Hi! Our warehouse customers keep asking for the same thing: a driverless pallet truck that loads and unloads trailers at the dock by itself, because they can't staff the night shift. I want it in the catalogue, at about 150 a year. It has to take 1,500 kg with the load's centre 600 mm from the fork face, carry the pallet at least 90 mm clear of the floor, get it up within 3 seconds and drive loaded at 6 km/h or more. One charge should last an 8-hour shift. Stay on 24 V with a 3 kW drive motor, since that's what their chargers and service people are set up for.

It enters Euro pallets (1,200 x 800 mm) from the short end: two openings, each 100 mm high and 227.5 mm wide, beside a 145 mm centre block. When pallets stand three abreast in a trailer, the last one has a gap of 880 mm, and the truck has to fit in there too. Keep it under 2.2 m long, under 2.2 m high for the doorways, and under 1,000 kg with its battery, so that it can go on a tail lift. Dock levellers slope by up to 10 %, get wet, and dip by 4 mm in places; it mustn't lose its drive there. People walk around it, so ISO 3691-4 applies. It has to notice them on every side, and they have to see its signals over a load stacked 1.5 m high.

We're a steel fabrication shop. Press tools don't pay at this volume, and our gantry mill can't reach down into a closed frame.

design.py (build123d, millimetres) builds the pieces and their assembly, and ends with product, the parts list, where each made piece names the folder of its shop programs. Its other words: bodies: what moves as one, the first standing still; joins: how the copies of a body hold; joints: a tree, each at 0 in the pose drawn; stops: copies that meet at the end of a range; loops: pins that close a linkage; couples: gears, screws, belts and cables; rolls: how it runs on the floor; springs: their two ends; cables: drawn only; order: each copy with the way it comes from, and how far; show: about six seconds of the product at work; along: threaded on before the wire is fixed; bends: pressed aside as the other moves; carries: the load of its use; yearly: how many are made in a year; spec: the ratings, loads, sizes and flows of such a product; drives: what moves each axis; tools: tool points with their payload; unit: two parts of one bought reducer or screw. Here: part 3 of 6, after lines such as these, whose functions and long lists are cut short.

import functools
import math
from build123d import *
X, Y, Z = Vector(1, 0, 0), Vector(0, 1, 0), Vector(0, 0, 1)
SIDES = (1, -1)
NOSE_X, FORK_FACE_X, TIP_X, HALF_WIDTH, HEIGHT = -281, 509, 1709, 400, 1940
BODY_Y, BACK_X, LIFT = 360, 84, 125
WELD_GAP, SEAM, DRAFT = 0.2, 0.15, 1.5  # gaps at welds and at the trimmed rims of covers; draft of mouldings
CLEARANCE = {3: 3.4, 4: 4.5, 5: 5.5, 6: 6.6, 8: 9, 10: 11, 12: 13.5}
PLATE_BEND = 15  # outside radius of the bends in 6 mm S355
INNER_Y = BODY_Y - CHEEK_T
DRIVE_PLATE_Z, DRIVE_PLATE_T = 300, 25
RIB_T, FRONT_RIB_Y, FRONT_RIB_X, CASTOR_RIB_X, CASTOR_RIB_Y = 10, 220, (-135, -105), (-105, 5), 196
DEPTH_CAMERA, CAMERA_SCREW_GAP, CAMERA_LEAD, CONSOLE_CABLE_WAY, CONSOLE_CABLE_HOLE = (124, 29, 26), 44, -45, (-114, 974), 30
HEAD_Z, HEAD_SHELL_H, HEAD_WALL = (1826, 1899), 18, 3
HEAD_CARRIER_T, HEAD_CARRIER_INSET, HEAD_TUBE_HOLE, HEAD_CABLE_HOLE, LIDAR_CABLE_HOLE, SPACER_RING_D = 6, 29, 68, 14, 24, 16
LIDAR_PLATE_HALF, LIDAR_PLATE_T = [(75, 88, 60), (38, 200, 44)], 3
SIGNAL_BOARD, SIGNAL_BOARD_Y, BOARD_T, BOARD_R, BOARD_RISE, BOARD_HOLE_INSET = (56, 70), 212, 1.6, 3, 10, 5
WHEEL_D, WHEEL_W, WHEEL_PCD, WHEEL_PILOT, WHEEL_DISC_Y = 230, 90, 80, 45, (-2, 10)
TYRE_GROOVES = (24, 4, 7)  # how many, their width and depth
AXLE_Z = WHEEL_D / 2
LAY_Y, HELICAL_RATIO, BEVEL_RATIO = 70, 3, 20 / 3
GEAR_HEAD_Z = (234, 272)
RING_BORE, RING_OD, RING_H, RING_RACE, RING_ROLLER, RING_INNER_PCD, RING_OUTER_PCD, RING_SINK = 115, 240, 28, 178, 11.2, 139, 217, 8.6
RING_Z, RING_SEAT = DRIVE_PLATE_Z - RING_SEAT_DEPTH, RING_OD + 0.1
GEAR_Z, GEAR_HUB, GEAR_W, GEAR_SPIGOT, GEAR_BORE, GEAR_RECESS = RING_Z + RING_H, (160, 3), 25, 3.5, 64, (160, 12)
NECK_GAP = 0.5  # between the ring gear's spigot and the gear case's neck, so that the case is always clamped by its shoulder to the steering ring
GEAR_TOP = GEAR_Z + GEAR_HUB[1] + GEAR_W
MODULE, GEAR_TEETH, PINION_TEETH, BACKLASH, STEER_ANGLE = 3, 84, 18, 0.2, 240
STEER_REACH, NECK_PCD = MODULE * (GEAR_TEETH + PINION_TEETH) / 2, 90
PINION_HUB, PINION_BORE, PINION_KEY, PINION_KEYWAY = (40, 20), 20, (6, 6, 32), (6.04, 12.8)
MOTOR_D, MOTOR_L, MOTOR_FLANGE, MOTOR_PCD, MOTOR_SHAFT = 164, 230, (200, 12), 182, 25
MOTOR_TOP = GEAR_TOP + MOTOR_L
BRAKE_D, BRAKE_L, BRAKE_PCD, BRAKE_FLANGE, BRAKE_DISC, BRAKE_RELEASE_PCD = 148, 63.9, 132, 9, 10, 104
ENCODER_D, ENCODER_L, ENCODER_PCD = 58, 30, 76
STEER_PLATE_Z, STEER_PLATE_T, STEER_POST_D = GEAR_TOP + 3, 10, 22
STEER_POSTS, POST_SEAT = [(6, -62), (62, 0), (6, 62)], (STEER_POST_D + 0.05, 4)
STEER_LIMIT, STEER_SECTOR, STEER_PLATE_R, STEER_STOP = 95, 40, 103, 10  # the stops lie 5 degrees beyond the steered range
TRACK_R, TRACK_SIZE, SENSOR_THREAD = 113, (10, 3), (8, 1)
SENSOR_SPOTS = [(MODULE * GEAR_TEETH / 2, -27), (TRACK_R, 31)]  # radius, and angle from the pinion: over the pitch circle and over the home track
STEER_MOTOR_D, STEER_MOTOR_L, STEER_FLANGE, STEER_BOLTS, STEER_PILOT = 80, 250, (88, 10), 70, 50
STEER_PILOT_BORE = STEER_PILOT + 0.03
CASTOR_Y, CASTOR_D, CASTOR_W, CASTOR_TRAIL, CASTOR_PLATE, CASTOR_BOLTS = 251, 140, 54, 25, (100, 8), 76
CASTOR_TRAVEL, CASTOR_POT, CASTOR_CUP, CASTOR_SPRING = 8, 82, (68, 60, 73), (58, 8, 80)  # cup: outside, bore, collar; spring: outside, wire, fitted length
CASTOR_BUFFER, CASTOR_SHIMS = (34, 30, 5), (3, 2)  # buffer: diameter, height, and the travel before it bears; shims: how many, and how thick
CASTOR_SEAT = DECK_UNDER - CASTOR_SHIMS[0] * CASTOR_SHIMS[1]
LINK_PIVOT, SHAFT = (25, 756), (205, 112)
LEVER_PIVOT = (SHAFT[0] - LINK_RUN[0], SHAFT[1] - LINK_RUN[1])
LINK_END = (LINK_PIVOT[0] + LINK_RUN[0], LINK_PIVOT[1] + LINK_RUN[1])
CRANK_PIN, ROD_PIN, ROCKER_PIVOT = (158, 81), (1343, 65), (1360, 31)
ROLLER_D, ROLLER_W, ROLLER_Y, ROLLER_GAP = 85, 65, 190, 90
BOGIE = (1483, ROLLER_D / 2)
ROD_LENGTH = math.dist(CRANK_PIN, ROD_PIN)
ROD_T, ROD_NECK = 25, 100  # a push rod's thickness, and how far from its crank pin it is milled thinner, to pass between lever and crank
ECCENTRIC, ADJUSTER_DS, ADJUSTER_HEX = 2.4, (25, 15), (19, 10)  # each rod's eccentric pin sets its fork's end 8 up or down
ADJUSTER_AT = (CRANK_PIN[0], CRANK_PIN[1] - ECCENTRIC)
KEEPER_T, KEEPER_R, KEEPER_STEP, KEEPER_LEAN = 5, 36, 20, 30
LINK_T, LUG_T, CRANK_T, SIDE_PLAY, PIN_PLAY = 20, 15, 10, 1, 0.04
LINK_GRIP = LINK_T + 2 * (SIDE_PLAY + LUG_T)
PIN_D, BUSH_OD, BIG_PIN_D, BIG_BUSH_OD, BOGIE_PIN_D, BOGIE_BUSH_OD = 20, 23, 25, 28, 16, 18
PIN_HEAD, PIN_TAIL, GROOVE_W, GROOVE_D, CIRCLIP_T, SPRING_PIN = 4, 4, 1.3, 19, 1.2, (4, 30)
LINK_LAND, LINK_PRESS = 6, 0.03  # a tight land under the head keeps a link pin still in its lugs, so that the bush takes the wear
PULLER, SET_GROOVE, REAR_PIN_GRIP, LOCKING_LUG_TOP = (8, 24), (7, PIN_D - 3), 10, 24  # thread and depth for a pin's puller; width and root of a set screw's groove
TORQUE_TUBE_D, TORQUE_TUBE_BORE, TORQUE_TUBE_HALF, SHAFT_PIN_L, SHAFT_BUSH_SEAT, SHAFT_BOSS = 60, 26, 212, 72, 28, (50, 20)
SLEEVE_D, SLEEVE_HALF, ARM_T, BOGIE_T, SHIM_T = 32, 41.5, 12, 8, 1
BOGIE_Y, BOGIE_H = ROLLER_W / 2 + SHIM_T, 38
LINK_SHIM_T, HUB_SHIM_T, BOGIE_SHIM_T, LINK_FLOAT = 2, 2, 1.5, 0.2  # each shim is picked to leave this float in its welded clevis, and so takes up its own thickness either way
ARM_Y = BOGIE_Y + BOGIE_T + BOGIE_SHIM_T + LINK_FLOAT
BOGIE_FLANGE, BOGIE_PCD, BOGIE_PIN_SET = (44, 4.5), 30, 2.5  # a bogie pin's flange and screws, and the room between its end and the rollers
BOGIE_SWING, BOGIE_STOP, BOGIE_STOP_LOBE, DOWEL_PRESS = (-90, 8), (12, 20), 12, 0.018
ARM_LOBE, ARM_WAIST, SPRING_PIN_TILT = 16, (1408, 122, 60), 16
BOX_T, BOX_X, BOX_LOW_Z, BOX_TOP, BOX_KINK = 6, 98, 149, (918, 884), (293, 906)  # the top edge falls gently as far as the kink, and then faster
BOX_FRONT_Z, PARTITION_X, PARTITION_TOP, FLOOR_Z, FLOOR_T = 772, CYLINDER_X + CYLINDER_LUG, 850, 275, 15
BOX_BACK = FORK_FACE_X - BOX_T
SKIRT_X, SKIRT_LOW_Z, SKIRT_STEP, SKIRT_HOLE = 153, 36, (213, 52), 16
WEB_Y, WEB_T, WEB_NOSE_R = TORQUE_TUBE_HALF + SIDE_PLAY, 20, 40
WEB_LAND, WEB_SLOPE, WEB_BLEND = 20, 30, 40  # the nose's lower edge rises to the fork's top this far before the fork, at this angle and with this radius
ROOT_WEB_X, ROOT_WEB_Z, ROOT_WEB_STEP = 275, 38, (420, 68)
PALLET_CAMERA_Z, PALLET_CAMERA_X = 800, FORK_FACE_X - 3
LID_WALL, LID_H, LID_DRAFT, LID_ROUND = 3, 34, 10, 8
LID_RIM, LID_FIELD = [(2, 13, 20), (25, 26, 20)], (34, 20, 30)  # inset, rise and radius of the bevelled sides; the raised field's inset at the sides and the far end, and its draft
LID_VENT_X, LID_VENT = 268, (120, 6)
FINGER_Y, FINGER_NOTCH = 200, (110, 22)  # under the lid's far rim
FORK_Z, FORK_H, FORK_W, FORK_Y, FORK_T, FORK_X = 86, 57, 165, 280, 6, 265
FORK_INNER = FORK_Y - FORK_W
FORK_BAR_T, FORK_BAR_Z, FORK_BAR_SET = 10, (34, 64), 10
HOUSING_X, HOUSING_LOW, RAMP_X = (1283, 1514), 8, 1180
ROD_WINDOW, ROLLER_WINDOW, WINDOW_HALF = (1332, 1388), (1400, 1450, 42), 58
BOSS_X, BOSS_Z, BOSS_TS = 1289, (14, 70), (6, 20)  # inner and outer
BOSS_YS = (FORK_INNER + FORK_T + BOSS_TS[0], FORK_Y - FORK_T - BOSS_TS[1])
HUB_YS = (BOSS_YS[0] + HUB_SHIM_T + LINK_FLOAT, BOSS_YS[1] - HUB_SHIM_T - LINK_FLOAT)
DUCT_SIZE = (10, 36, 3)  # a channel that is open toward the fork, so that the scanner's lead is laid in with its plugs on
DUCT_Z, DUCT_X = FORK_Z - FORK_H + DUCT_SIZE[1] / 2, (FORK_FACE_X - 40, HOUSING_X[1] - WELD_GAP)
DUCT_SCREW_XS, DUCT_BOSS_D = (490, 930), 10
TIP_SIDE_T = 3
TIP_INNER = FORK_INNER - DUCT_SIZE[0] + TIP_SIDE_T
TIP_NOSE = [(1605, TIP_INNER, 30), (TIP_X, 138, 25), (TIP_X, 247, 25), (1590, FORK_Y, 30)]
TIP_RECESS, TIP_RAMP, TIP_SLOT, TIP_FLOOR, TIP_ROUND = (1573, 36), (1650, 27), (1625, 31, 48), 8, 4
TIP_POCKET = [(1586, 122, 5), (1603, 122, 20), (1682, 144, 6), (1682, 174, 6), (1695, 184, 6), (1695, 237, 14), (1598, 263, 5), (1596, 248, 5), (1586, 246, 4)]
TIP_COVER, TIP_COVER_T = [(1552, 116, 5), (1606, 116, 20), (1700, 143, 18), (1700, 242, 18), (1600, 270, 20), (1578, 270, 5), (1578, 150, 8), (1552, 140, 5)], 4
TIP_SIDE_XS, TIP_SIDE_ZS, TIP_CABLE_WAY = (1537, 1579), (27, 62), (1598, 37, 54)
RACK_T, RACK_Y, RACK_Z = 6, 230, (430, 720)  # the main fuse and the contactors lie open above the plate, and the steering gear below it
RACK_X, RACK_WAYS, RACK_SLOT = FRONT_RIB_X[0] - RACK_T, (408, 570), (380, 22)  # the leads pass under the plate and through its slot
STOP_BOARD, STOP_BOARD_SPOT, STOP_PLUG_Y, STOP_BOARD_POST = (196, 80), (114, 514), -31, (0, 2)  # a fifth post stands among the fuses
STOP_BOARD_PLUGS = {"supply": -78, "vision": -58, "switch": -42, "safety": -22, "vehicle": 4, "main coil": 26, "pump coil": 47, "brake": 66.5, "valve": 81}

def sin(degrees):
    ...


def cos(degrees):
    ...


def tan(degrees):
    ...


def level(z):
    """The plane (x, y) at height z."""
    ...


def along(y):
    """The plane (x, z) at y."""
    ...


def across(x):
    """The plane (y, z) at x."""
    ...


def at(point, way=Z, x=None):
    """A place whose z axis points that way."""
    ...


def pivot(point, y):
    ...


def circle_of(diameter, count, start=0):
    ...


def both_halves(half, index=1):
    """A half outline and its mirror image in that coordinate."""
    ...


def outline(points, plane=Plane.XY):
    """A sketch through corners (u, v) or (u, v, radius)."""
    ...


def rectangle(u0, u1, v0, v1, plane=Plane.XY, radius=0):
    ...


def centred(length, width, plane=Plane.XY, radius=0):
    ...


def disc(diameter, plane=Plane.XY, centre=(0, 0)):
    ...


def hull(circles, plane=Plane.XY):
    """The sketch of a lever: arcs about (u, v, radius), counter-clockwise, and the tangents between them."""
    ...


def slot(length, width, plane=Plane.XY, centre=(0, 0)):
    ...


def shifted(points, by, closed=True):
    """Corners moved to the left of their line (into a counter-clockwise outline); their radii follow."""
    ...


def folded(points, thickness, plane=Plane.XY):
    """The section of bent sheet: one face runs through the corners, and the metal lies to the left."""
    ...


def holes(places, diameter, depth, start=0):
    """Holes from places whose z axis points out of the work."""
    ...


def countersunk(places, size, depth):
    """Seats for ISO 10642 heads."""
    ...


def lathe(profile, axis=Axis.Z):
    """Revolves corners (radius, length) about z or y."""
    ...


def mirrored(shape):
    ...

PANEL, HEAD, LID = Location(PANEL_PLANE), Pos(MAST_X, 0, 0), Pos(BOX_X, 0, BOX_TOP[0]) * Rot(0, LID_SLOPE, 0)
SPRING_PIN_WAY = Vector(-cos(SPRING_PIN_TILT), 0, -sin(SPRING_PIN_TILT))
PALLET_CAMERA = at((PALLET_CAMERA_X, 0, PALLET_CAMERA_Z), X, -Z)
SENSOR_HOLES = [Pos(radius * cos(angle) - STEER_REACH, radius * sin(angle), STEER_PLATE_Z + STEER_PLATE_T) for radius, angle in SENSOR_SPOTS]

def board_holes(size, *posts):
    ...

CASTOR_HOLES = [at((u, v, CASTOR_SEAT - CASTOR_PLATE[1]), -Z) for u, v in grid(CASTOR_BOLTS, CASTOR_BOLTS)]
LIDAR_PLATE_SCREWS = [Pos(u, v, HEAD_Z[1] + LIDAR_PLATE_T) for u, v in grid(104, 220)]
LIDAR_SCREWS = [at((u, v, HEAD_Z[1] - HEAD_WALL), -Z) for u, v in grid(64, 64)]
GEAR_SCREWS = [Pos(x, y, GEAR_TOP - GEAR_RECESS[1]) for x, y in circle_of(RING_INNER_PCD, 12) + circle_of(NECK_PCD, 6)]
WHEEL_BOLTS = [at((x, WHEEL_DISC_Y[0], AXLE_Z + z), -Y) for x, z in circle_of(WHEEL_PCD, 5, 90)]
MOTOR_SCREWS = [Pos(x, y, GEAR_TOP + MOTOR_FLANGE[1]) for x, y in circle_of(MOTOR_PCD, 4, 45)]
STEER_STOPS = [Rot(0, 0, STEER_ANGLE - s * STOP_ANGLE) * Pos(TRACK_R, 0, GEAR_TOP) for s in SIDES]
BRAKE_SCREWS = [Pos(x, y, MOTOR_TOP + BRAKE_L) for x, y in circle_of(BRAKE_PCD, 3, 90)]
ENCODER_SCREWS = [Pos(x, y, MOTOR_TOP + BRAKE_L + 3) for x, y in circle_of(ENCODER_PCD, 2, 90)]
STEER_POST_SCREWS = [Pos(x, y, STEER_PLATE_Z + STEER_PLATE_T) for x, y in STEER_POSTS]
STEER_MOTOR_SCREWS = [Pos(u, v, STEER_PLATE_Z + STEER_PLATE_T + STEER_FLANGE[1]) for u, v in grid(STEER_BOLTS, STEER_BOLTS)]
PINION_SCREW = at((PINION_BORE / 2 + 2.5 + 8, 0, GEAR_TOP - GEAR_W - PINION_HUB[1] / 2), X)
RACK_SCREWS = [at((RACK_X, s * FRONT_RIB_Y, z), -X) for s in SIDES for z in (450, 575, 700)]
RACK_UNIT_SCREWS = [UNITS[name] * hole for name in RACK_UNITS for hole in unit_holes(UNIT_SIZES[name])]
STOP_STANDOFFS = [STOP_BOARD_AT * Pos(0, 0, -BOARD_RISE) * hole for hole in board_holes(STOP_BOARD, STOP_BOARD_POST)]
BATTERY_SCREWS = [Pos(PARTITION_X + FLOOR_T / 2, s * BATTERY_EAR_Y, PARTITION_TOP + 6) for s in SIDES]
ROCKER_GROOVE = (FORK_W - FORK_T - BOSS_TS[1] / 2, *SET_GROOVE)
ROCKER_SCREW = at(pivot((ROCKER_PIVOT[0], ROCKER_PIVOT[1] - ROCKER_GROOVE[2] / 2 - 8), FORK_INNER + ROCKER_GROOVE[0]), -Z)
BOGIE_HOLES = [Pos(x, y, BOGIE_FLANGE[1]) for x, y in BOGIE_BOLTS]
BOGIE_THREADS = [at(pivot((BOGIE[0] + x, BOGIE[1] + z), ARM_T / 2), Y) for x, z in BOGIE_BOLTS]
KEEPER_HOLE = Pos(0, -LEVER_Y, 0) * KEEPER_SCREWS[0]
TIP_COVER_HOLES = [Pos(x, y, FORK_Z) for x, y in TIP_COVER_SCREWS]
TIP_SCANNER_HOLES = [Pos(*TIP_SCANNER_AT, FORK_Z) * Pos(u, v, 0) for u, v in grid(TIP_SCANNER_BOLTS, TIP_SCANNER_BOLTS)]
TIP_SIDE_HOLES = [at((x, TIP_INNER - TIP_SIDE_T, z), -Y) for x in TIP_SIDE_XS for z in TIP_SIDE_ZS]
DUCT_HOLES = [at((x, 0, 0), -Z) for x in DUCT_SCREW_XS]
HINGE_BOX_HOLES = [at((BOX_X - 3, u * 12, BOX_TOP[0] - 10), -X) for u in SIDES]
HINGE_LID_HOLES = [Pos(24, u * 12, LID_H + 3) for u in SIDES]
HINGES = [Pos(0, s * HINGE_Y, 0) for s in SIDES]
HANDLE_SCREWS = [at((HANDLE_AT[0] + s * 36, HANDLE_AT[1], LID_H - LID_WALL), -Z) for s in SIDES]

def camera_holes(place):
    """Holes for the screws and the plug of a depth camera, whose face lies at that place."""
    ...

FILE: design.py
def make_lidar_plate():
    half = LIDAR_PLATE_HALF + [(-x, y, r) for x, y, r in LIDAR_PLATE_HALF[::-1]]
    with BuildPart() as plate:
        extrude(outline(both_halves(half), level(HEAD_Z[1])), LIDAR_PLATE_T, Z)
        holes(LIDAR_PLATE_SCREWS + LIDAR_SCREWS, CLEARANCE[5], 7)
        holes([Pos(0, 0, HEAD_Z[1] + LIDAR_PLATE_T)], LIDAR_CABLE_HOLE, LIDAR_PLATE_T)
    return plate.part


def circuit_board(size, *posts):
    with BuildPart() as board:
        extrude(centred(*size, radius=BOARD_R), BOARD_T, Z)
        holes(board_holes(size, *posts), 3.2, 0, -BOARD_T)
    return board.part


def make_signal_board():
    return circuit_board(SIGNAL_BOARD)


def make_stop_board():
    with BuildPart() as board:
        add(circuit_board(STOP_BOARD, STOP_BOARD_POST))
        holes([Pos(STOP_BOARD_PLUGS["supply"], STOP_PLUG_Y, BOARD_T)], 3, BOARD_T)  # for the peg of the supply's socket
    return board.part


def make_electronics_plate():
    with BuildPart() as plate:
        extrude(rectangle(-RACK_Y, RACK_Y, *RACK_Z, across(RACK_X), 8), RACK_T, X)
        extrude(slot(*RACK_SLOT, across(RACK_X), (0, RACK_WAYS[1])), RACK_T, X, mode=Mode.SUBTRACT)
        holes(RACK_SCREWS, CLEARANCE[5], RACK_T)
        holes(RACK_UNIT_SCREWS, 5, RACK_T + 3)
        holes(STOP_STANDOFFS, 3, RACK_T)
    return plate.part


# Steering


def involute_teeth(teeth, plane):
    """A spur gear's section, with a tooth on its x axis."""
    pitch = MODULE * teeth / 2
    base, root, tip = pitch * cos(20), pitch - 1.25 * MODULE, pitch + MODULE
    involute = lambda r: math.degrees(math.tan(math.acos(base / r)) - math.acos(base / r))
    half = lambda r: math.degrees((math.pi * MODULE / 2 - BACKLASH) / (2 * pitch)) + involute(pitch) - involute(max(r, base))
    point = lambda r, angle: plane.from_local_coords((r * cos(angle), r * sin(angle)))
    radii, edges = [root, (root + pitch) / 2, pitch, (pitch + tip) / 2, tip], []
    for middle in (360 * k / teeth for k in range(teeth)):
        up, down = ([point(r, middle + s * half(r)) for r in radii] for s in (-1, 1))
        edges += [Edge.make_spline(up), Edge.make_three_point_arc(up[-1], point(tip, middle), down[-1]), Edge.make_spline(down[::-1]),
                  Edge.make_three_point_arc(down[0], point(root, middle + 180 / teeth), point(root, middle + 360 / teeth - half(root)))]
    return Face(Wire(edges))


SPIGOT_D = RING_BORE - 0.04


TRACK_ENDS = [STEER_ANGLE + SENSOR_SPOTS[1][1] - angle for angle in (STEER_LIMIT + 3, math.degrees(TRACK_SIZE[0] / 2 / TRACK_R))]


def home_track():
    """A groove that lies under the home sensor on one side of straight ahead, and ends there."""
    with BuildSketch(level(GEAR_TOP), mode=Mode.PRIVATE) as track:
        SlotArc(Edge.make_circle(TRACK_R, Plane.XY, *TRACK_ENDS), TRACK_SIZE[0])
    return track.sketch


def make_ring_gear():
    with BuildPart() as gear:
        extrude(involute_teeth(GEAR_TEETH, level(GEAR_TOP)), GEAR_W, -Z)
        extrude(disc(GEAR_HUB[0], level(GEAR_Z)), GEAR_HUB[1], Z)
        extrude(disc(SPIGOT_D, level(GEAR_Z)), GEAR_SPIGOT, -Z)
        chamfer(gear.edges().group_by(Axis.Z)[0], 0.5)
        holes([Pos(0, 0, GEAR_TOP)], *GEAR_RECESS)
        holes([Pos(0, 0, GEAR_TOP)], GEAR_BORE, 40)
        holes(GEAR_SCREWS, CLEARANCE[8], 25)
        holes(MOTOR_SCREWS, 8, MOTOR_FLANGE[1] + GEAR_W)
        holes(STEER_STOPS, STEER_STOP, GEAR_W)
        extrude(home_track(), TRACK_SIZE[1], -Z, mode=Mode.SUBTRACT)
    return gear.part


def make_steering_pinion():
    with BuildPart() as pinion:
        extrude(involute_teeth(PINION_TEETH, level(GEAR_TOP)), GEAR_W, -Z)
        extrude(disc(PINION_HUB[0], level(GEAR_TOP - GEAR_W)), PINION_HUB[1], -Z)
        holes([Pos(0, 0, GEAR_TOP)], PINION_BORE, GEAR_W + PINION_HUB[1])
        extrude(rectangle(0, PINION_KEYWAY[1], -PINION_KEYWAY[0] / 2, PINION_KEYWAY[0] / 2, level(GEAR_TOP)), GEAR_W + PINION_HUB[1], -Z, mode=Mode.SUBTRACT)  # keyway to DIN 6885
        holes([PINION_SCREW], 5, 9, -1)
    return pinion.part


def make_steering_plate():  # its two edges that point at the steering axis are the end stops
    horn = (130 * cos(STEER_SECTOR) - STEER_REACH, 130 * sin(STEER_SECTOR), 8)
    half = [(80, 16, 14), (16, 82, 14), horn]
    with BuildPart() as plate:
        extrude(outline([*half, (-STEER_REACH, 0), *both_halves(half)[len(half):]], level(STEER_PLATE_Z)), STEER_PLATE_T, Z)
        holes([Pos(-STEER_REACH, 0, STEER_SEAT)], 2 * STEER_PLATE_R, STEER_PLATE_T)
        holes([Pos(0, 0, STEER_SEAT)], STEER_PILOT_BORE, STEER_PLATE_T)
        holes([at((x, y, STEER_PLATE_Z), -Z) for x, y in STEER_POSTS], *POST_SEAT)
        holes(STEER_POST_SCREWS, CLEARANCE[10], STEER_PLATE_T)
        holes(STEER_MOTOR_SCREWS, 6, STEER_FLANGE[1] + STEER_PLATE_T)
        holes(SENSOR_HOLES, SENSOR_THREAD[0], STEER_PLATE_T)
    return plate.part


POST_L = STEER_PLATE_Z - DRIVE_PLATE_Z + 2 * POST_SEAT[1]


def make_steering_post():
    return sleeve(STEER_POST_D, CLEARANCE[10], POST_L)


# Load frame


def box_top(x):
    """The height of the box's side beyond the kink."""
    return BOX_KINK[1] + (BOX_TOP[1] - BOX_KINK[1]) * (x - BOX_KINK[0]) / (FORK_FACE_X - BOX_KINK[0])


def make_box_wall():
    bend = PLATE_BEND
    line = both_halves([(BOX_X, -BODY_Y), (FORK_FACE_X, -BODY_Y, bend)])
    length, width, _ = DEPTH_CAMERA
    with BuildPart() as wall:
        extrude(folded(line, BOX_T, level(BOX_LOW_Z)), BOX_TOP[1] - BOX_LOW_Z - 0.5, Z)
        for s in SIDES:
            extrude(outline([(BOX_X, BOX_TOP[1] - 0.5), (FORK_FACE_X - bend, BOX_TOP[1] - 0.5), (FORK_FACE_X - bend, box_top(FORK_FACE_X - bend)), BOX_KINK, (BOX_X, BOX_TOP[0])], along(s * BODY_Y)), BOX_T, -Y * s)
        extrude(rectangle(-INNER_Y, INNER_Y, FORK_Z, BOX_LOW_Z, across(BOX_BACK)), BOX_T, X)
        for s in SIDES:
            extrude(centred(FINGER_NOTCH[0], 2 * FINGER_NOTCH[1], Plane((BOX_BACK, s * FINGER_Y, BOX_TOP[1]), Y, X), 12), BOX_T, X, mode=Mode.SUBTRACT)
        extrude(slot(length + 2, width + 2, Plane(PALLET_CAMERA).offset(FORK_FACE_X - PALLET_CAMERA_X)), BOX_T, -X, mode=Mode.SUBTRACT)
    return wall.part


def make_box_front():
    with BuildPart() as front:
        extrude(rectangle(BOX_T - BODY_Y, BODY_Y - BOX_T, BOX_FRONT_Z, BOX_TOP[0] - 1, across(BOX_X)), BOX_T, X)
        holes([hinge * hole for hinge in HINGES for hole in HINGE_BOX_HOLES], 5, BOX_T + 3)
    return front.part


def make_partition():
    with BuildPart() as wall:
        extrude(rectangle(BOX_T - BODY_Y, BODY_Y - BOX_T, FLOOR_Z, PARTITION_TOP, across(PARTITION_X)), FLOOR_T, X)
        holes(BATTERY_SCREWS, 8, 30)
    return wall.part


def make_box_floor():
    side, cut = BODY_Y - BOX_T, 10
    with BuildPart() as floor:
        extrude(outline(both_halves([(PARTITION_X, side), (BOX_BACK - cut, side), (BOX_BACK, side - cut)]), level(FLOOR_Z)), FLOOR_T, -Z)
    return floor.part


def make_skirt():
    step_x, step_z = SKIRT_STEP
    side = [(SKIRT_X, step_z, 8), (step_x, step_z, 4), (step_x, SKIRT_LOW_Z, 4), (475, SKIRT_LOW_Z, 8), (BOX_BACK, FORK_Z), (BOX_BACK, FLOOR_Z - FLOOR_T), (SKIRT_X, FLOOR_Z - FLOOR_T, 20)]
    with BuildPart() as skirt:
        extrude(outline(side, along(-BOX_T / 2)), BOX_T, Y)
        holes([at(pivot(SHAFT, BOX_T / 2), Y)], SKIRT_HOLE, BOX_T)
    return skirt.part


def make_fork_web():  # carries the lever shaft
    x, z = SHAFT
    low, run_out = z - WEB_NOSE_R, FORK_X - WEB_LAND
    side = [(x - WEB_NOSE_R, low, WEB_NOSE_R - 1), (run_out - (FORK_Z - low) / tan(WEB_SLOPE), low, 20), (run_out, FORK_Z, WEB_BLEND), (BOX_BACK, FORK_Z), (BOX_BACK, FLOOR_Z - FLOOR_T),
            (PARTITION_X, FLOOR_Z - FLOOR_T), (x - WEB_NOSE_R, z + 20, 40)]
    with BuildPart() as web:
        extrude(outline(side, along(WEB_Y)), WEB_T, Y)
        holes([at(pivot(SHAFT, WEB_Y + WEB_T), Y)], BIG_PIN_D, WEB_T)
    return web.part


def root_web(foot):
    """A web that laps a fork's leg, and so takes the fork's moment from the leg to the box without bending its top."""
    with BuildPart() as web:
        extrude(outline([(ROOT_WEB_X, ROOT_WEB_Z, 8), *foot, (BOX_BACK, FLOOR_Z - FLOOR_T), (ROOT_WEB_X, FLOOR_Z - FLOOR_T)], along(-RIB_T / 2)), RIB_T, Y)
    return web.part


def make_inner_web():  # steps over the cable duct
    x, z = ROOT_WEB_STEP
    return root_web([(x - 20, ROOT_WEB_Z, 10), (x, z, 20), (BOX_BACK, z)])


def make_outer_web():  # ends behind the skirt's slant
    return root_web([(BOX_BACK - 28, ROOT_WEB_Z, 10), (BOX_BACK, FORK_Z)])


def make_camera_bracket():
    seat, half = PALLET_CAMERA_X - DEPTH_CAMERA[2] - 3, DEPTH_CAMERA[0] / 2 + 12
    line = [(BOX_BACK, PALLET_CAMERA_Z + half), (seat, PALLET_CAMERA_Z + half, 6), (seat, PALLET_CAMERA_Z - half, 6), (BOX_BACK, PALLET_CAMERA_Z - half)]
    with BuildPart() as bracket:
        extrude(folded(line, 3, along(-15)), 30, Y)
        camera_holes(PALLET_CAMERA)
    return bracket.part


def fork_section(x, low, inner=FORK_INNER):
    return folded([(inner + FORK_W, low), (inner + FORK_W, FORK_Z, PLATE_BEND), (inner, FORK_Z, PLATE_BEND), (inner, low)], FORK_T, across(x))


def make_fork():
    with BuildPart() as fork:
        extrude(fork_section(FORK_X, FORK_Z - FORK_H, -FORK_W / 2), HOUSING_X[0] - FORK_X, X)
    return fork.part


def make_fork_bar():  # doubles each leg of a fork from inside
    with BuildPart() as bar:
        extrude(rectangle(FORK_X + FORK_BAR_SET, HOUSING_X[0] - FORK_BAR_SET, *FORK_BAR_Z, along(-FORK_BAR_T / 2)), FORK_BAR_T, Y)
    return bar.part


def folded_housing():
    """The right wheel housing without its windows and its bore."""
    (front, back), under = HOUSING_X, FORK_Z - FORK_H - 0.5
    with BuildPart() as housing:
        extrude(fork_section(front, HOUSING_LOW), back - front, X)
        for y in (FORK_INNER, FORK_Y - FORK_T):  # entry ramps
            extrude(outline([(front, HOUSING_LOW), (front, under), (RAMP_X, under), (RAMP_X, under - 3)], along(y)), FORK_T, Y)
    return housing.part


HOUSING_TOP = Plane((0, ROLLER_Y, FORK_Z))
HOUSING_WINDOWS = [both_halves([(x, -WINDOW_HALF, 6) for x in ROD_WINDOW]),  # over the rod's end, and over the rollers, where it is open toward the tip
                   both_halves([(ROLLER_WINDOW[0], -ROLLER_WINDOW[2], 8), (ROLLER_WINDOW[1], -WINDOW_HALF), (HOUSING_X[1] + 20, -WINDOW_HALF)])]


@functools.cache
def make_right_wheel_housing():
    with BuildPart() as housing:
        add(folded_housing())
        extrude([outline(corners, HOUSING_TOP) for corners in HOUSING_WINDOWS], FORK_T, -Z, mode=Mode.SUBTRACT)
        holes([at(pivot(ROCKER_PIVOT, FORK_INNER), -Y)], PIN_D, FORK_T)
    return housing.part


def make_left_wheel_housing():
    return mirrored(make_right_wheel_housing())


def sleeve(outer, bore, length, edge=0.5):
    """A turned sleeve that stands on z = 0."""
    with BuildPart() as part:
        extrude(disc(outer) - disc(bore), length, Z)
        chamfer(part.edges().filter_by(GeomType.CIRCLE), edge)
    return part.part


def boss_bar(y, thickness):
    """A bar inside a leg of the wheel housing, which seats the rocker's pin and spreads its load along the leg and into the fork tip."""
    (low, high), back = BOSS_Z, HOUSING_X[1]
    with BuildPart() as bar:
        extrude(outline([(BOSS_X, low, 8), (back, low), (back, high), (BOSS_X, high, 8)], along(y)), thickness, Y)
        holes([at(pivot(ROCKER_PIVOT, y + thickness), Y)], PIN_D, thickness)
    return bar.part


def make_inner_boss():
    return boss_bar(FORK_INNER + FORK_T, BOSS_TS[0])


def make_outer_boss():
    with BuildPart() as boss:
        add(boss_bar(BOSS_YS[1], BOSS_TS[1]))
        holes([ROCKER_SCREW], 6, PIN_D / 2, -1)
    return boss.part


SHAFT_BOSS_SCREW = at((SHAFT_BOSS[0] / 2, 0, SHAFT_BOSS[1] / 2), X)


def make_shaft_boss():  # doubles the seat of the lever shaft's pin
    outer, length = SHAFT_BOSS
    with BuildPart() as boss:
        add(sleeve(outer, BIG_PIN_D, length))
        holes([SHAFT_BOSS_SCREW], 8, outer / 2, -1)
    return boss.part


def make_cable_duct():
    (depth, width, wall), (front, back) = DUCT_SIZE, DUCT_X
    with BuildPart() as duct:
        extrude(rectangle(-width / 2, width / 2, 0, depth, across(front)), back - front, X)
        extrude(rectangle(wall - width / 2, width / 2 - wall, wall, depth, across(front)), back - front, X, mode=Mode.SUBTRACT)
        countersunk(DUCT_HOLES, 4, wall)
    return duct.part


DUCT_BOSS_L = DUCT_SIZE[0] - DUCT_SIZE[2]


def make_duct_boss():
    with BuildPart() as boss:
        extrude(disc(DUCT_BOSS_D), DUCT_BOSS_L, Z)
        holes([Pos(0, 0, DUCT_BOSS_L)], 4, DUCT_BOSS_L)
    return boss.part


def tip_block():
    """The fork tip's outer body."""
    back, (recess_x, recess_half), (ramp_x, ramp_z) = HOUSING_X[1], TIP_RECESS, TIP_RAMP
    plan = [(back, TIP_INNER), *TIP_NOSE, (back, FORK_Y), (back, ROLLER_Y + WINDOW_HALF), (recess_x, ROLLER_Y + recess_half, 4), (recess_x, ROLLER_Y - recess_half, 4), (back, ROLLER_Y - WINDOW_HALF)]
    with BuildPart() as block:
        extrude(outline(plan, level(HOUSING_LOW)), FORK_Z - HOUSING_LOW, Z)
        fillet(block.faces().sort_by(Axis.Z)[-1].edges().filter_by(lambda e: e.center().X > recess_x + 5 or not TIP_INNER + 1 < e.center().Y < FORK_Y - 1), TIP_ROUND)
        extrude(outline([(ramp_x, HOUSING_LOW), (TIP_X, HOUSING_LOW), (TIP_X, ramp_z)], along(0)), FORK_Y, Y, mode=Mode.SUBTRACT)
    return block.part


def tip_room():
    """The scanner's pocket and the seat of its cover."""
    ramp_x, ramp_z = TIP_RAMP
    with BuildPart() as room:
        extrude(outline(TIP_POCKET, level(HOUSING_LOW + TIP_FLOOR)), FORK_Z - HOUSING_LOW, Z)
        extrude(outline([(ramp_x, HOUSING_LOW + TIP_FLOOR), (TIP_X, HOUSING_LOW + TIP_FLOOR), (TIP_X, ramp_z + TIP_FLOOR)], along(0)), FORK_Y, Y, mode=Mode.SUBTRACT)
        extrude(outline(shifted(TIP_COVER, -0.5), level(FORK_Z - TIP_COVER_T)), 20, Z)
    return room.part


def tip_slot():
    """The slot that the scanner looks through."""
    start, low, high = TIP_SLOT
    return Solid.extrude(slot(200, high - low, along(0), (start + 100, (low + high) / 2)), Y * (FORK_Y + 100))


def tip_cable_way():
    end, low, high = TIP_CABLE_WAY
    return Solid.extrude(rectangle(HOUSING_X[1] - 10, end, low, high, along(0), 3), Y * (TIP_POCKET[0][1] + 2))


@functools.cache
def make_right_fork_tip():
    with BuildPart() as tip:
        add(tip_block())
        add([tip_room(), tip_slot(), tip_cable_way()], mode=Mode.SUBTRACT)
        holes(TIP_COVER_HOLES, 5, 20)
        holes(TIP_SIDE_HOLES, 4, 14)
    return tip.part


def make_left_fork_tip():
    return mirrored(make_right_fork_tip())


@functools.cache
def make_right_tip_cover():
    with BuildPart() as cover:
        extrude(outline(TIP_COVER, level(FORK_Z)), TIP_COVER_T, -Z)
        countersunk(TIP_COVER_HOLES + TIP_SCANNER_HOLES, 5, TIP_COVER_T)
    return cover.part


def make_left_tip_cover():
    return mirrored(make_right_tip_cover())


TIP_SIDE_MID = sum(TIP_SIDE_ZS) / 2


def make_tip_side_cover():
    with BuildPart() as cover:
        extrude(rectangle(HOUSING_X[1], TIP_CABLE_WAY[0] + 2, TIP_SIDE_MID - 34, TIP_SIDE_MID + 34, along(TIP_INNER), 4), TIP_SIDE_T, -Y)
        countersunk(TIP_SIDE_HOLES, 4, TIP_SIDE_T)
    return cover.part


LID_KINK, LID_END = ((LID.inverse() * Pos(pivot(point, 0))).position for point in (BOX_KINK, (FORK_FACE_X, BOX_TOP[1])))


def lid_tier(half, far, wall, radius):
    """A half section (y, z), drawn along the box's top edge from the hinge end to a far end (x, z), or that wall further in; both ends are rounded."""
    hinge_end = [(z * tan(LID_DRAFT), z) for x, z in far[::-1]]
    with BuildPart() as tier:
        for way in (-LID_KINK, LID_END - LID_KINK):
            add(Solid.extrude(outline(both_halves(shifted(half, wall, False)[:-1], 0), across(LID_KINK.X)), way * 1.1))
        extrude(outline(shifted(far, wall, False) + shifted(hinge_end, wall, False), along(0)), BODY_Y + 10, Y, both=True, mode=Mode.INTERSECT)
        fillet([tier.faces().sort_by(Axis.X)[k].edges().sort_by(Axis.Z)[-1] for k in (0, -1)], radius - wall)
    return tier.part


def lid_body(wall, past=0):
    """The lid as a solid, or that wall further in; its rim lies on the box's top edge, or so far past it."""
    (side, end, draft), (inset, rise, _), ledge, top = LID_FIELD, LID_RIM[0], LID_RIM[1][1], LID_H - max(SEAM / 2 - wall, 0)
    rim = [(BODY_Y + past * inset / rise, -past), *((BODY_Y - y, z, radius) for y, z, radius in LID_RIM), (0, ledge)]
    flank = lambda z: BODY_Y - side - (z - ledge) * tan(draft)
    field, heights = [(flank(rise - LID_WALL), rise - LID_WALL), (flank(top), top, LID_ROUND), (0, top)], (-LID_H, 2 * LID_H)
    with BuildPart() as body:
        add(lid_tier(rim, [(LID_END.X - (z - LID_END.Z) * tan(LID_DRAFT), z) for z in heights], wall, PLATE_BEND))
        add(lid_tier(field, [(LID_END.X - end - (z - LID_END.Z - ledge) * tan(draft), z) for z in heights], wall, LID_ROUND - 1))
    return body.part


def make_lid():
    with BuildPart() as lid:
        add(lid_body(0, -SEAM))
        add(lid_body(LID_WALL, 2), mode=Mode.SUBTRACT)
        extrude(slot(*LID_VENT, Plane((LID_VENT_X, 0, LID_H), Y, Z)), 3 * LID_WALL, -Z, mode=Mode.SUBTRACT)
        holes([hinge * hole for hinge in HINGES for hole in HINGE_LID_HOLES] + HANDLE_SCREWS, CLEARANCE[5], LID_WALL + 3)
    return lid.part


# Lift linkage


def lever_plate(circles, thickness, bores):
    """A plate about y = 0, round its circles, with a bore in each."""
    with BuildPart() as plate:
        extrude(hull(circles, along(-thickness / 2)), thickness, Y)
        for circle, bore in zip(circles, bores):
            holes([at(pivot(circle, thickness / 2), Y)], bore, thickness)
    return plate.part


def make_lift_lever():
    with BuildPart() as lever:
        add(lever_plate([(*LEVER_PIVOT, 25), (*ADJUSTER_AT, 24), (*SHAFT, 42)], LINK_T, (BUSH_OD, ADJUSTER_DS[0], TORQUE_TUBE_D + WELD_GAP)))
        holes([KEEPER_HOLE], 6, KEEPER_T + LINK_T)
    return lever.part


def make_crank():
    return lever_plate([(*ADJUSTER_AT, 20), (*SHAFT, 42)], CRANK_T, (ADJUSTER_DS[1], TORQUE_TUBE_D + WELD_GAP))


ADJUSTER_STEPS = (LINK_T, 2 * (LINK_T + SIDE_PLAY) - 0.2, 2 * (LINK_T + SIDE_PLAY) + CRANK_T)  # where the seat in the lever, the rod's journal and the seat in the crank end


def make_eccentric_pin():
    (wide, narrow), (seat, journal, end) = ADJUSTER_DS, ADJUSTER_STEPS
    with BuildPart() as pin:
        extrude(disc(narrow - PIN_PLAY), end, Z)
        chamfer(pin.edges().group_by(Axis.Z)[-1], 1)
        extrude(disc(PIN_D - PIN_PLAY, centre=(ECCENTRIC, 0)), journal, Z)
        extrude(disc(wide - PIN_PLAY), seat, Z)
        extrude(hexagon(ADJUSTER_HEX[0]), ADJUSTER_HEX[1], -Z)
    return pin.part


def make_keeper_plate():  # holds an eccentric pin in, and by its hexagon at any step of 20 degrees
    spots = [(KEEPER_R * cos(k * KEEPER_STEP), KEEPER_R * sin(k * KEEPER_STEP)) for k in (-1, 0, 1)]
    with BuildPart() as plate:
        extrude(hull([(0, 0, 18), *((x, y, 9) for x, y in spots)]), KEEPER_T, -Z)
        extrude(hexagon(ADJUSTER_HEX[0] + 0.2, Plane.XY.rotated((0, 0, KEEPER_LEAN))), KEEPER_T, -Z, mode=Mode.SUBTRACT)
        holes([Pos(x, y, 0) for x, y in spots], CLEARANCE[6], KEEPER_T)
    return plate.part


def make_upper_link():
    return lever_plate([(*LINK_PIVOT, 22), (*LINK_END, 22)], LINK_T, (BUSH_OD, BUSH_OD))


def make_torque_tube():
    with BuildPart() as tube:
        extrude(disc(TORQUE_TUBE_D) - disc(TORQUE_TUBE_BORE), TORQUE_TUBE_HALF, Z, both=True)
        holes([at((0, 0, s * TORQUE_TUBE_HALF), Z * s) for s in SIDES], BIG_BUSH_OD, SHAFT_BUSH_SEAT)
        chamfer(tube.edges().filter_by(GeomType.CIRCLE).filter_by(lambda e: abs(e.center().Z) > TORQUE_TUBE_HALF - 1 or e.radius < BIG_BUSH_OD / 2 - 0.5), 0.5)
    return tube.part

def make_push_rod():  # its back stays 4 or more under the fork's top; at every setting of the eccentric pin its neck clears the torque tube with its welds, and its end the rocker's hub
    end = ROD_LENGTH
    side = [(-19, -19, 18), (6, -21, 40), (50, -39, 80), (end - 110, -26, 60), (end - 42, -6, 40), (end, -6), (end, 7), (end - 70, 5, 500), (700, 3, 500), (105, -4, 500), (31, -4, 35), (8, 19, 18), (-19, 19, 18)]
    with BuildPart() as rod:
        extrude(outline(side, along(-ROD_T / 2)), ROD_T, Y)
        for s in SIDES:
            extrude(rectangle(-30, ROD_NECK, -60, 60, along(s * LINK_T / 2)), ROD_T, Y * s, mode=Mode.SUBTRACT)
        holes([at((0, LINK_T / 2, 0), Y)], BUSH_OD, LINK_T)
        holes([at((end, ROD_T / 2, 0), Y)], SLEEVE_D + WELD_GAP, ROD_T)
    return rod.part


def make_rod_sleeve():
    return sleeve(SLEEVE_D, BUSH_OD, 2 * SLEEVE_HALF)


def make_rocker_hub():
    return sleeve(SLEEVE_D, BUSH_OD, HUB_YS[1] - HUB_YS[0])


# A solid dowel in each arm meets the bogie plate's upper edge at both ends of its swing; raised, the bogie still rides a step of 29
BOGIE_STOP_REACH = (BOGIE_H + BOGIE_STOP[0]) / 2 / cos((BOGIE_SWING[1] - BOGIE_SWING[0]) / 2)
BOGIE_STOP_AT = (BOGIE[0] + BOGIE_STOP_REACH * sin(sum(BOGIE_SWING) / 2), BOGIE[1] + BOGIE_STOP_REACH * cos(sum(BOGIE_SWING) / 2))


def make_rocker_arm():
    lobes = [(*ROCKER_PIVOT, 23), (*BOGIE, BOGIE_FLANGE[0] / 2), (*BOGIE_STOP_AT, BOGIE_STOP_LOBE), (*ROD_PIN, ARM_LOBE)]
    with BuildPart() as arm:
        add(lever_plate(lobes, ARM_T, (SLEEVE_D + WELD_GAP, BOGIE_PIN_D, BOGIE_STOP[0], PIN_D)))
        holes([at(pivot(ARM_WAIST, ARM_T / 2), Y)], 2 * ARM_WAIST[2], ARM_T)  # passes under the bridge between the housing's windows
        holes([at(pivot(ROD_PIN, 0) + SPRING_PIN_WAY * ARM_LOBE, SPRING_PIN_WAY)], SPRING_PIN[0], 2 * SPRING_PIN[1], -5)  # through, for a punch
        holes(BOGIE_THREADS, 5, ARM_T)
    return arm.part


def make_bogie_plate():
    with BuildPart() as plate:
        extrude(slot(ROLLER_GAP + BOGIE_H, BOGIE_H, along(-BOGIE_T / 2)), BOGIE_T, Y)
        holes([at((0, BOGIE_T / 2, 0), Y)], BOGIE_BUSH_OD, BOGIE_T)
        holes([at((s * ROLLER_GAP / 2, BOGIE_T / 2, 0), Y) for s in SIDES], PIN_D, BOGIE_T)
        holes([Pos(s * ROLLER_GAP / 2, 0, 20) for s in SIDES], SPRING_PIN[0], 40)
    return plate.part


LINK_REACH, LINK_PULLER = LINK_GRIP + LINK_SHIM_T + LINK_FLOAT, Pos(0, 0, PIN_HEAD)


def link_pin_profile():
    """Radius and height round a pin whose head bears on z = 0, with a groove to DIN 471 beyond the grip and its shim."""
    r, groove, head, seat, end = (PIN_D - PIN_PLAY) / 2, GROOVE_D / 2, PIN_D / 2 + 2, -LINK_REACH, -LINK_REACH - PIN_TAIL
    land = (PIN_D + LINK_PRESS) / 2
    return [(0, end - 1), (r - 1, end - 1), (r, end), (r, seat - GROOVE_W), (groove, seat - GROOVE_W), (groove, seat), (r, seat), (r, -LINK_LAND), (land, -LINK_LAND), (land, 0), (head, 0),
            (head, PIN_HEAD - 0.5), (head - 0.5, PIN_HEAD), (0, PIN_HEAD)]


def make_link_pin():
    with BuildPart() as pin:
        lathe(link_pin_profile())
        holes([LINK_PULLER], *PULLER)
    return pin.part


def plain_pin(diameter, length, cross_holes=()):
    """A pin that stands on z = 0, with holes along y for spring pins."""
    with BuildPart() as pin:
        extrude(disc(diameter), length, Z)
        chamfer(pin.edges().filter_by(GeomType.CIRCLE), 1)
        if cross_holes:
            holes([at((0, diameter, z), Y) for z in cross_holes], SPRING_PIN[0], 2 * diameter)
    return pin.part


SHAFT_GROOVE = (WEB_Y + WEB_T + SHAFT_BOSS[1] / 2 - (TORQUE_TUBE_HALF - BIG_PIN_D), 9, BIG_PIN_D - 4)
ROCKER_PIN_L, ROD_PIN_L, AXLE_L, BOGIE_PIN_L = FORK_W - FORK_T - 1, 2 * (ARM_Y + ARM_T), 2 * (BOGIE_Y + BOGIE_T), ARM_Y + ARM_T - ROLLER_W / 2 - BOGIE_PIN_SET
REAR_PIN_L, REAR_GROOVE = LINK_GRIP + REAR_PIN_GRIP, (REAR_PIN_GRIP + LUG_T / 2, *SET_GROOVE)
ROD_PIN_HOLES, AXLE_HOLES = [ARM_T / 2, ROD_PIN_L - ARM_T / 2], [BOGIE_T / 2, AXLE_L - BOGIE_T / 2]
SHAFT_PULLER, FOOT_PULLER = Pos(0, 0, SHAFT_PIN_L), Rot(180, 0, 0)
AXLE_D = PIN_D - 0.01  # g6 in the bearings


def locked_pin(diameter, length, groove, puller):
    """A pin with a groove for its set screw, and a thread in its open end to pull it out by."""
    middle, width, root = groove
    with BuildPart() as pin:
        add(plain_pin(diameter - PIN_PLAY, length))
        extrude(disc(diameter, level(middle)) - disc(root, level(middle)), width / 2, Z, both=True, mode=Mode.SUBTRACT)
        holes([puller], *PULLER)
    return pin.part


def make_shaft_pin():
    return locked_pin(BIG_PIN_D, SHAFT_PIN_L, SHAFT_GROOVE, SHAFT_PULLER)


def make_rocker_pin():
    return locked_pin(PIN_D, ROCKER_PIN_L, ROCKER_GROOVE, FOOT_PULLER)


def make_rear_link_pin():  # a slip fit, which is drawn out toward the truck's middle
    return locked_pin(PIN_D, REAR_PIN_L, REAR_GROOVE, FOOT_PULLER)


def make_rod_pin():
    return plain_pin(PIN_D - PIN_PLAY, ROD_PIN_L, ROD_PIN_HOLES)


def make_roller_axle():
    return plain_pin(AXLE_D, AXLE_L, AXLE_HOLES)


def bogie_pin_profile():
    """Radius and height round a pin whose flange bears on z = 0."""
    r, rim, top = (BOGIE_PIN_D - PIN_PLAY) / 2, BOGIE_FLANGE[0] / 2, BOGIE_FLANGE[1]
    return [(0, -BOGIE_PIN_L), (r - 0.5, -BOGIE_PIN_L), (r, 0.5 - BOGIE_PIN_L), (r, 0), (rim, 0), (rim, top - 0.5), (rim - 0.5, top), (0, top)]


def make_bogie_pin():  # four screws clamp its flange to the arm; the joint stays shut up to three times the laden bogie's moment of 51 N m
    with BuildPart() as pin:
        lathe(bogie_pin_profile())
        countersunk(BOGIE_HOLES, 5, BOGIE_FLANGE[1])
    return pin.part


# Bought units: drive

GEAR_MESH_Z, CROWN_Y = sum(GEAR_HEAD_Z) / 2, LAY_Y + 10
NECK_TOP = GEAR_Z - GEAR_SPIGOT - NECK_GAP


def make_steering_outer_ring():
    r, v, mid = RING_RACE / 2 + 0.25, RING_ROLLER * sin(45), RING_H / 2
    with BuildPart() as ring:
        lathe([(r, 0), (RING_OD / 2 - 1, 0), (RING_OD / 2, 1), (RING_OD / 2, RING_H - 1), (RING_OD / 2 - 1, RING_H), (r, RING_H), (r, mid + v), (r + v, mid), (r, mid - v)])
        with Locations((0, 0, RING_H)), PolarLocations(RING_OUTER_PCD / 2, 12):
            CounterBoreHole(CLEARANCE[8] / 2, 7, RING_SINK)
    return ring.part


def make_steering_inner_ring():
    r, v, mid = RING_RACE / 2, RING_ROLLER * sin(45), RING_H / 2
    with BuildPart() as ring:
        lathe([(RING_BORE / 2, 0), (r - 0.25, 0), (r - 0.25, mid - v), (r, mid - v), (r + v, mid), (r, mid + v), (r - 0.25, mid + v), (r - 0.25, RING_H), (RING_BORE / 2, RING_H)])
        with PolarLocations(RING_INNER_PCD / 2, 12):
            Hole(4)
    return ring.part


def make_gear_case():
    low, high = GEAR_HEAD_Z
    hub = at((0, 0, AXLE_Z), Y)
    with BuildPart() as case:
        extrude(disc(140, along(WHEEL_W / 2 + 4), (0, AXLE_Z)), 60, Y)
        extrude(disc(76, along(WHEEL_DISC_Y[1] + 16.5), (0, AXLE_Z)), 30, Y)
        extrude(rectangle(-40, 40, WHEEL_W / 2 + 4, WHEEL_W / 2 + 60, level(AXLE_Z), 12), low - AXLE_Z, Z)
        extrude(hull([(0, 0, 80), (0, LAY_Y, 60)], level(low)), high - low, Z)
        extrude(disc(GEAR_HUB[0], level(high)), RING_Z - high, Z)
        extrude(disc(SPIGOT_D, level(RING_Z)), NECK_TOP - RING_Z, Z)
        holes([hub], 126, -56, -96)  # bevel stage
        holes([hub], 40.1, -20, -56)
        holes([hub], 25.1, -96, -104)
        holes([Pos(0, LAY_Y, GEAR_MESH_Z)], 110, 12, -12)  # helical stage
        holes([Pos(0, LAY_Y, GEAR_MESH_Z)], 25.1, GEAR_MESH_Z - AXLE_Z - 40, -16)
        holes([Pos(0, 0, NECK_TOP)], 44.1, NECK_TOP - GEAR_MESH_Z + 12)
        holes(GEAR_SCREWS[12:], 8, 45)
    return case.part


def make_wheel_shaft():
    disc_y = WHEEL_DISC_Y[1]
    with BuildPart() as shaft:
        lathe([(0, disc_y - 8), (WHEEL_PILOT / 2 - 0.03, disc_y - 8), (WHEEL_PILOT / 2 - 0.03, disc_y), (52, disc_y), (52, disc_y + 16), (20, disc_y + 16), (20, CROWN_Y + 2), (45, CROWN_Y + 2),
               (45, CROWN_Y - 2), (60, CROWN_Y), (60, 95.5), (12.5, 95.5), (12.5, 103), (0, 103)], Axis.Y)
        holes([Pos(0, 0, -AXLE_Z) * bolt for bolt in WHEEL_BOLTS], 12, 28)
    return shaft.part


def make_lay_shaft():
    r = LAY_Y * HELICAL_RATIO / (HELICAL_RATIO + 1) - 0.25
    with BuildPart() as shaft:
        lathe([(0, AXLE_Z + 45), (7, AXLE_Z + 45), (9, AXLE_Z + 61), (12.5, AXLE_Z + 64), (12.5, GEAR_MESH_Z - 11.5), (r, GEAR_MESH_Z - 11.5), (r, GEAR_MESH_Z + 11.5), (12.5, GEAR_MESH_Z + 11.5),
               (12.5, GEAR_MESH_Z + 15.5), (0, GEAR_MESH_Z + 15.5)])
    return shaft.part


KEY_ZS, KEY = (NECK_TOP - 17, MOTOR_TOP + BRAKE_FLANGE + 12.5), (8, 7, 20)


def keyway(depth, low, high):
    extrude(rectangle(0, depth, -KEY[0] / 2, KEY[0] / 2, level(low)), high - low, Z, mode=Mode.SUBTRACT)


def make_input_pinion():
    r = LAY_Y / (HELICAL_RATIO + 1) - 0.25
    with BuildPart() as pinion:
        lathe([(0, GEAR_MESH_Z - 11.5), (r, GEAR_MESH_Z - 11.5), (r, GEAR_MESH_Z + 13), (22, GEAR_MESH_Z + 13), (22, NECK_TOP), (MOTOR_SHAFT / 2, NECK_TOP), (MOTOR_SHAFT / 2, NECK_TOP - 32), (0, NECK_TOP - 32)])
        keyway(MOTOR_SHAFT / 2 + 3.3, NECK_TOP - 30, NECK_TOP)
    return pinion.part


def make_drive_wheel():
    r, half, (outer, inner) = WHEEL_D / 2, WHEEL_W / 2, WHEEL_DISC_Y
    with BuildPart() as wheel:
        lathe([(WHEEL_PILOT / 2, outer), (78, outer), (84, -half), (r, -half, 6), (r, half, 6), (84, half), (78, inner), (WHEEL_PILOT / 2, inner)], Axis.Y)
        holes([Pos(0, 0, -AXLE_Z) * bolt for bolt in WHEEL_BOLTS], CLEARANCE[12], inner - outer)
        count, width, depth = TYRE_GROOVES
        planes = [Plane(Rot(0, 360 * (k + 0.5) / count, 0) * Location(along(-half - 1))) for k in range(count)]
        extrude([rectangle(r - depth, r + 2, -width / 2, width / 2, plane) for plane in planes], WHEEL_W + 2, Y, mode=Mode.SUBTRACT)
    return wheel.part


def make_traction_motor():
    flange_d, flange_t = MOTOR_FLANGE
    r, pilot, bore = MOTOR_D / 2, GEAR_RECESS[0] / 2 - 0.03, MOTOR_SHAFT / 2 + 0.05
    with BuildPart() as motor:
        lathe([(bore, GEAR_TOP - 2), (pilot, GEAR_TOP - 2), (pilot, GEAR_TOP), (flange_d / 2, GEAR_TOP), (flange_d / 2, GEAR_TOP + flange_t), (r, GEAR_TOP + flange_t), (r, MOTOR_TOP - 3), (r - 3, MOTOR_TOP),
               (bore, MOTOR_TOP), (bore, MOTOR_TOP - 24), (60, MOTOR_TOP - 24), (60, MOTOR_TOP - 45), (48, MOTOR_TOP - 45), (48, GEAR_TOP + 45), (60, GEAR_TOP + 45), (60, GEAR_TOP + 24), (bore, GEAR_TOP + 24)])
        extrude(rectangle(10 - r, -r - 20, -36, 36, level(MOTOR_TOP - 60), 6), 45, Z)  # terminal board
        for y in (-24, 0, 24):
            extrude(disc(8, level(MOTOR_TOP - 15), (-r - 11, y)), 14, Z)
        holes(MOTOR_SCREWS, CLEARANCE[8], flange_t)
        holes(BRAKE_SCREWS, 6, BRAKE_L + 18)
    return motor.part


def key_sketch(size, plane):
    return slot(size[2], size[0], plane)


def make_motor_rotor():
    r, low, high = MOTOR_SHAFT / 2 - 0.005, NECK_TOP - 32, MOTOR_TOP + BRAKE_L
    with BuildPart() as rotor:
        lathe([(0, low), (r - 1, low), (r, low + 1), (r, GEAR_TOP + 24.2), (17, GEAR_TOP + 24.2), (17, GEAR_TOP + 45), (47.5, GEAR_TOP + 45), (47.5, MOTOR_TOP - 45), (17, MOTOR_TOP - 45),
               (17, MOTOR_TOP - 24.2), (r, MOTOR_TOP - 24.2), (r, high - 10), (6, high - 10), (6, high + 20), (0, high + 20)])
        for z in KEY_ZS:
            extrude(key_sketch(KEY, Plane((MOTOR_SHAFT / 2 - 4, 0, z), Z, X)), KEY[1], X, mode=Mode.SUBTRACT)
    return rotor.part


def parallel_key(size):
    with BuildPart() as key:
        extrude(key_sketch(size, Plane.XY), size[1], Z)
    return key.part


def make_motor_key():
    return parallel_key(KEY)


def make_brake():
    with BuildPart() as brake:
        extrude(disc(BRAKE_D, level(MOTOR_TOP)) - disc(43, level(MOTOR_TOP)), BRAKE_L, Z)
        chamfer(brake.edges().group_by(Axis.Z)[-1], 1.5)
        holes([Pos(0, 0, MOTOR_TOP + BRAKE_FLANGE + BRAKE_DISC + 0.3)], BRAKE_D, BRAKE_DISC + 0.3)  # the gap that the disc runs in
        for screw in BRAKE_SCREWS:
            extrude(disc(11, Plane(screw)), BRAKE_L - 2, -Z)
        holes(BRAKE_SCREWS, 6.4, BRAKE_L)
        holes(ENCODER_SCREWS, 4, 15)
        holes([Pos(x, y, MOTOR_TOP + BRAKE_L) for x, y in circle_of(BRAKE_RELEASE_PCD, 2, 45)], CLEARANCE[6], 30)  # two M6 screws lift the brake of a dead truck
    return brake.part


def make_brake_disc():
    low = MOTOR_TOP + BRAKE_FLANGE + 0.15
    with BuildPart() as rotor:
        lathe([(MOTOR_SHAFT / 2, low), (59, low), (59, low + BRAKE_DISC), (21, low + BRAKE_DISC), (21, low + 25), (MOTOR_SHAFT / 2, low + 25)])
        keyway(MOTOR_SHAFT / 2 + 3.3, low, low + 25)
    return rotor.part


def make_encoder():
    seat = level(MOTOR_TOP + BRAKE_L)
    with BuildPart() as encoder:
        extrude(hull([(0, s * ENCODER_PCD / 2, 7) for s in SIDES], seat), 3, Z)
        extrude(disc(ENCODER_D, seat), ENCODER_L, Z)
        holes([Location(seat)], 12.1, 0, -22)
        holes(ENCODER_SCREWS, CLEARANCE[4], 3)
    return encoder.part


STEER_SEAT = STEER_PLATE_Z + STEER_PLATE_T
STEER_GLANDS = [Rot(0, 0, angle - STEER_ANGLE) * at((ENCODER_D / 2 + 8, 0, STEER_SEAT + STEER_MOTOR_L - 12), X) for angle in (-12, -32, -52)]  # of its three phases
PINION_KEY_Z = GEAR_TOP - (GEAR_W + PINION_HUB[1]) / 2 - 2


def make_steering_motor():
    seat = level(STEER_SEAT)
    with BuildPart() as motor:
        extrude(centred(STEER_FLANGE[0], STEER_FLANGE[0], seat, 8), STEER_FLANGE[1], Z)
        extrude(disc(STEER_PILOT, seat), 5, -Z)
        extrude(disc(STEER_MOTOR_D, seat), 95, Z)
        extrude(disc(STEER_MOTOR_D - 4, seat), STEER_MOTOR_L - 30, Z)
        extrude(disc(ENCODER_D, seat), STEER_MOTOR_L, Z)
        for gland in STEER_GLANDS:
            extrude(disc(8, Plane(gland)), -12)
        holes([Location(seat)], PINION_BORE + 0.1, 5, -30)
        holes([Location(seat)], 40.1, -10, -30)
        holes(STEER_MOTOR_SCREWS, CLEARANCE[6], STEER_FLANGE[1])
    return motor.part


def make_steering_shaft():
    r, low = PINION_BORE / 2 - 0.005, GEAR_TOP - GEAR_W - PINION_HUB[1]
    with BuildPart() as shaft:
        lathe([(0, low), (r - 1, low), (r, low + 1), (r, STEER_SEAT + 10.1), (20, STEER_SEAT + 10.1), (20, STEER_SEAT + 29.9), (0, STEER_SEAT + 29.9)])
        extrude(key_sketch(PINION_KEY, Plane((PINION_BORE / 2 - 3.5, 0, PINION_KEY_Z), Z, X)), PINION_KEY[1], X, mode=Mode.SUBTRACT)
    return shaft.part


def make_pinion_key():
    return parallel_key(PINION_KEY)


def make_steering_sensor():
    with BuildPart() as sensor:
        lathe([(0, 0), (4, 0), (4, 30), (5, 30), (5, 45), (0, 45)])
    return sensor.part


CASTOR_CROWN_Z = CASTOR_D + 6
CASTOR_RACE_Z = CASTOR_CROWN_Z + 26
CASTOR_SPRING_ZS = (CASTOR_RACE_Z + 6, CASTOR_RACE_Z + 6 + CASTOR_SPRING[2])
CASTOR_BUFFER_Z = CASTOR_SPRING_ZS[0] - 3
CASTOR_COLLAR_ZS = (CASTOR_SPRING_ZS[1] - CASTOR_TRAVEL - 10, CASTOR_SPRING_ZS[1] - CASTOR_TRAVEL - 2)


def make_castor_plate():
    r, (cup, _, collar), low, roof, ledge = CASTOR_POT / 2, CASTOR_CUP, CASTOR_RACE_Z + CASTOR_TRAVEL, CASTOR_SPRING_ZS[1], CASTOR_COLLAR_ZS[0]
    seat, post, anvil = level(CASTOR_SEAT), CASTOR_BUFFER[0] / 2, CASTOR_BUFFER_Z + sum(CASTOR_BUFFER[1:])
    with BuildPart() as plate:
        lathe([(cup / 2 + 0.05, low), (r, low), (r, roof + 6, 3), (0, roof + 6), (0, anvil), (post, anvil), (post, roof), (collar / 2 + 0.05, roof), (collar / 2 + 0.05, ledge), (cup / 2 + 0.05, ledge)])
        extrude(centred(CASTOR_PLATE[0], CASTOR_PLATE[0], seat, 10) - disc(collar, seat), CASTOR_PLATE[1], -Z)
        holes(CASTOR_HOLES, CLEARANCE[10], CASTOR_PLATE[1])
    return plate.part


def make_castor_stem():
    (cup, bore, collar), (under, top), floor = (d / 2 for d in CASTOR_CUP), CASTOR_COLLAR_ZS, CASTOR_SPRING_ZS[0]
    with BuildPart() as stem:
        lathe([(0, CASTOR_RACE_Z - 18), (22, CASTOR_RACE_Z - 18), (22, CASTOR_RACE_Z - 12), (15, CASTOR_RACE_Z - 12), (15, CASTOR_RACE_Z), (cup, CASTOR_RACE_Z), (cup, under), (collar, under),
               (collar, top), (bore, top), (bore, floor), (0, floor)])
        holes([Pos(0, 0, floor)], CASTOR_BUFFER[0], floor - CASTOR_BUFFER_Z)
    return stem.part


def make_castor_spring():
    outer, wire, length = CASTOR_SPRING
    with BuildPart() as spring:
        extrude(disc(outer) - disc(outer - 2 * wire), length, Z)
    return spring.part


def make_castor_buffer():
    with BuildPart() as buffer:
        extrude(disc(CASTOR_BUFFER[0]), CASTOR_BUFFER[1], Z)
    return buffer.part
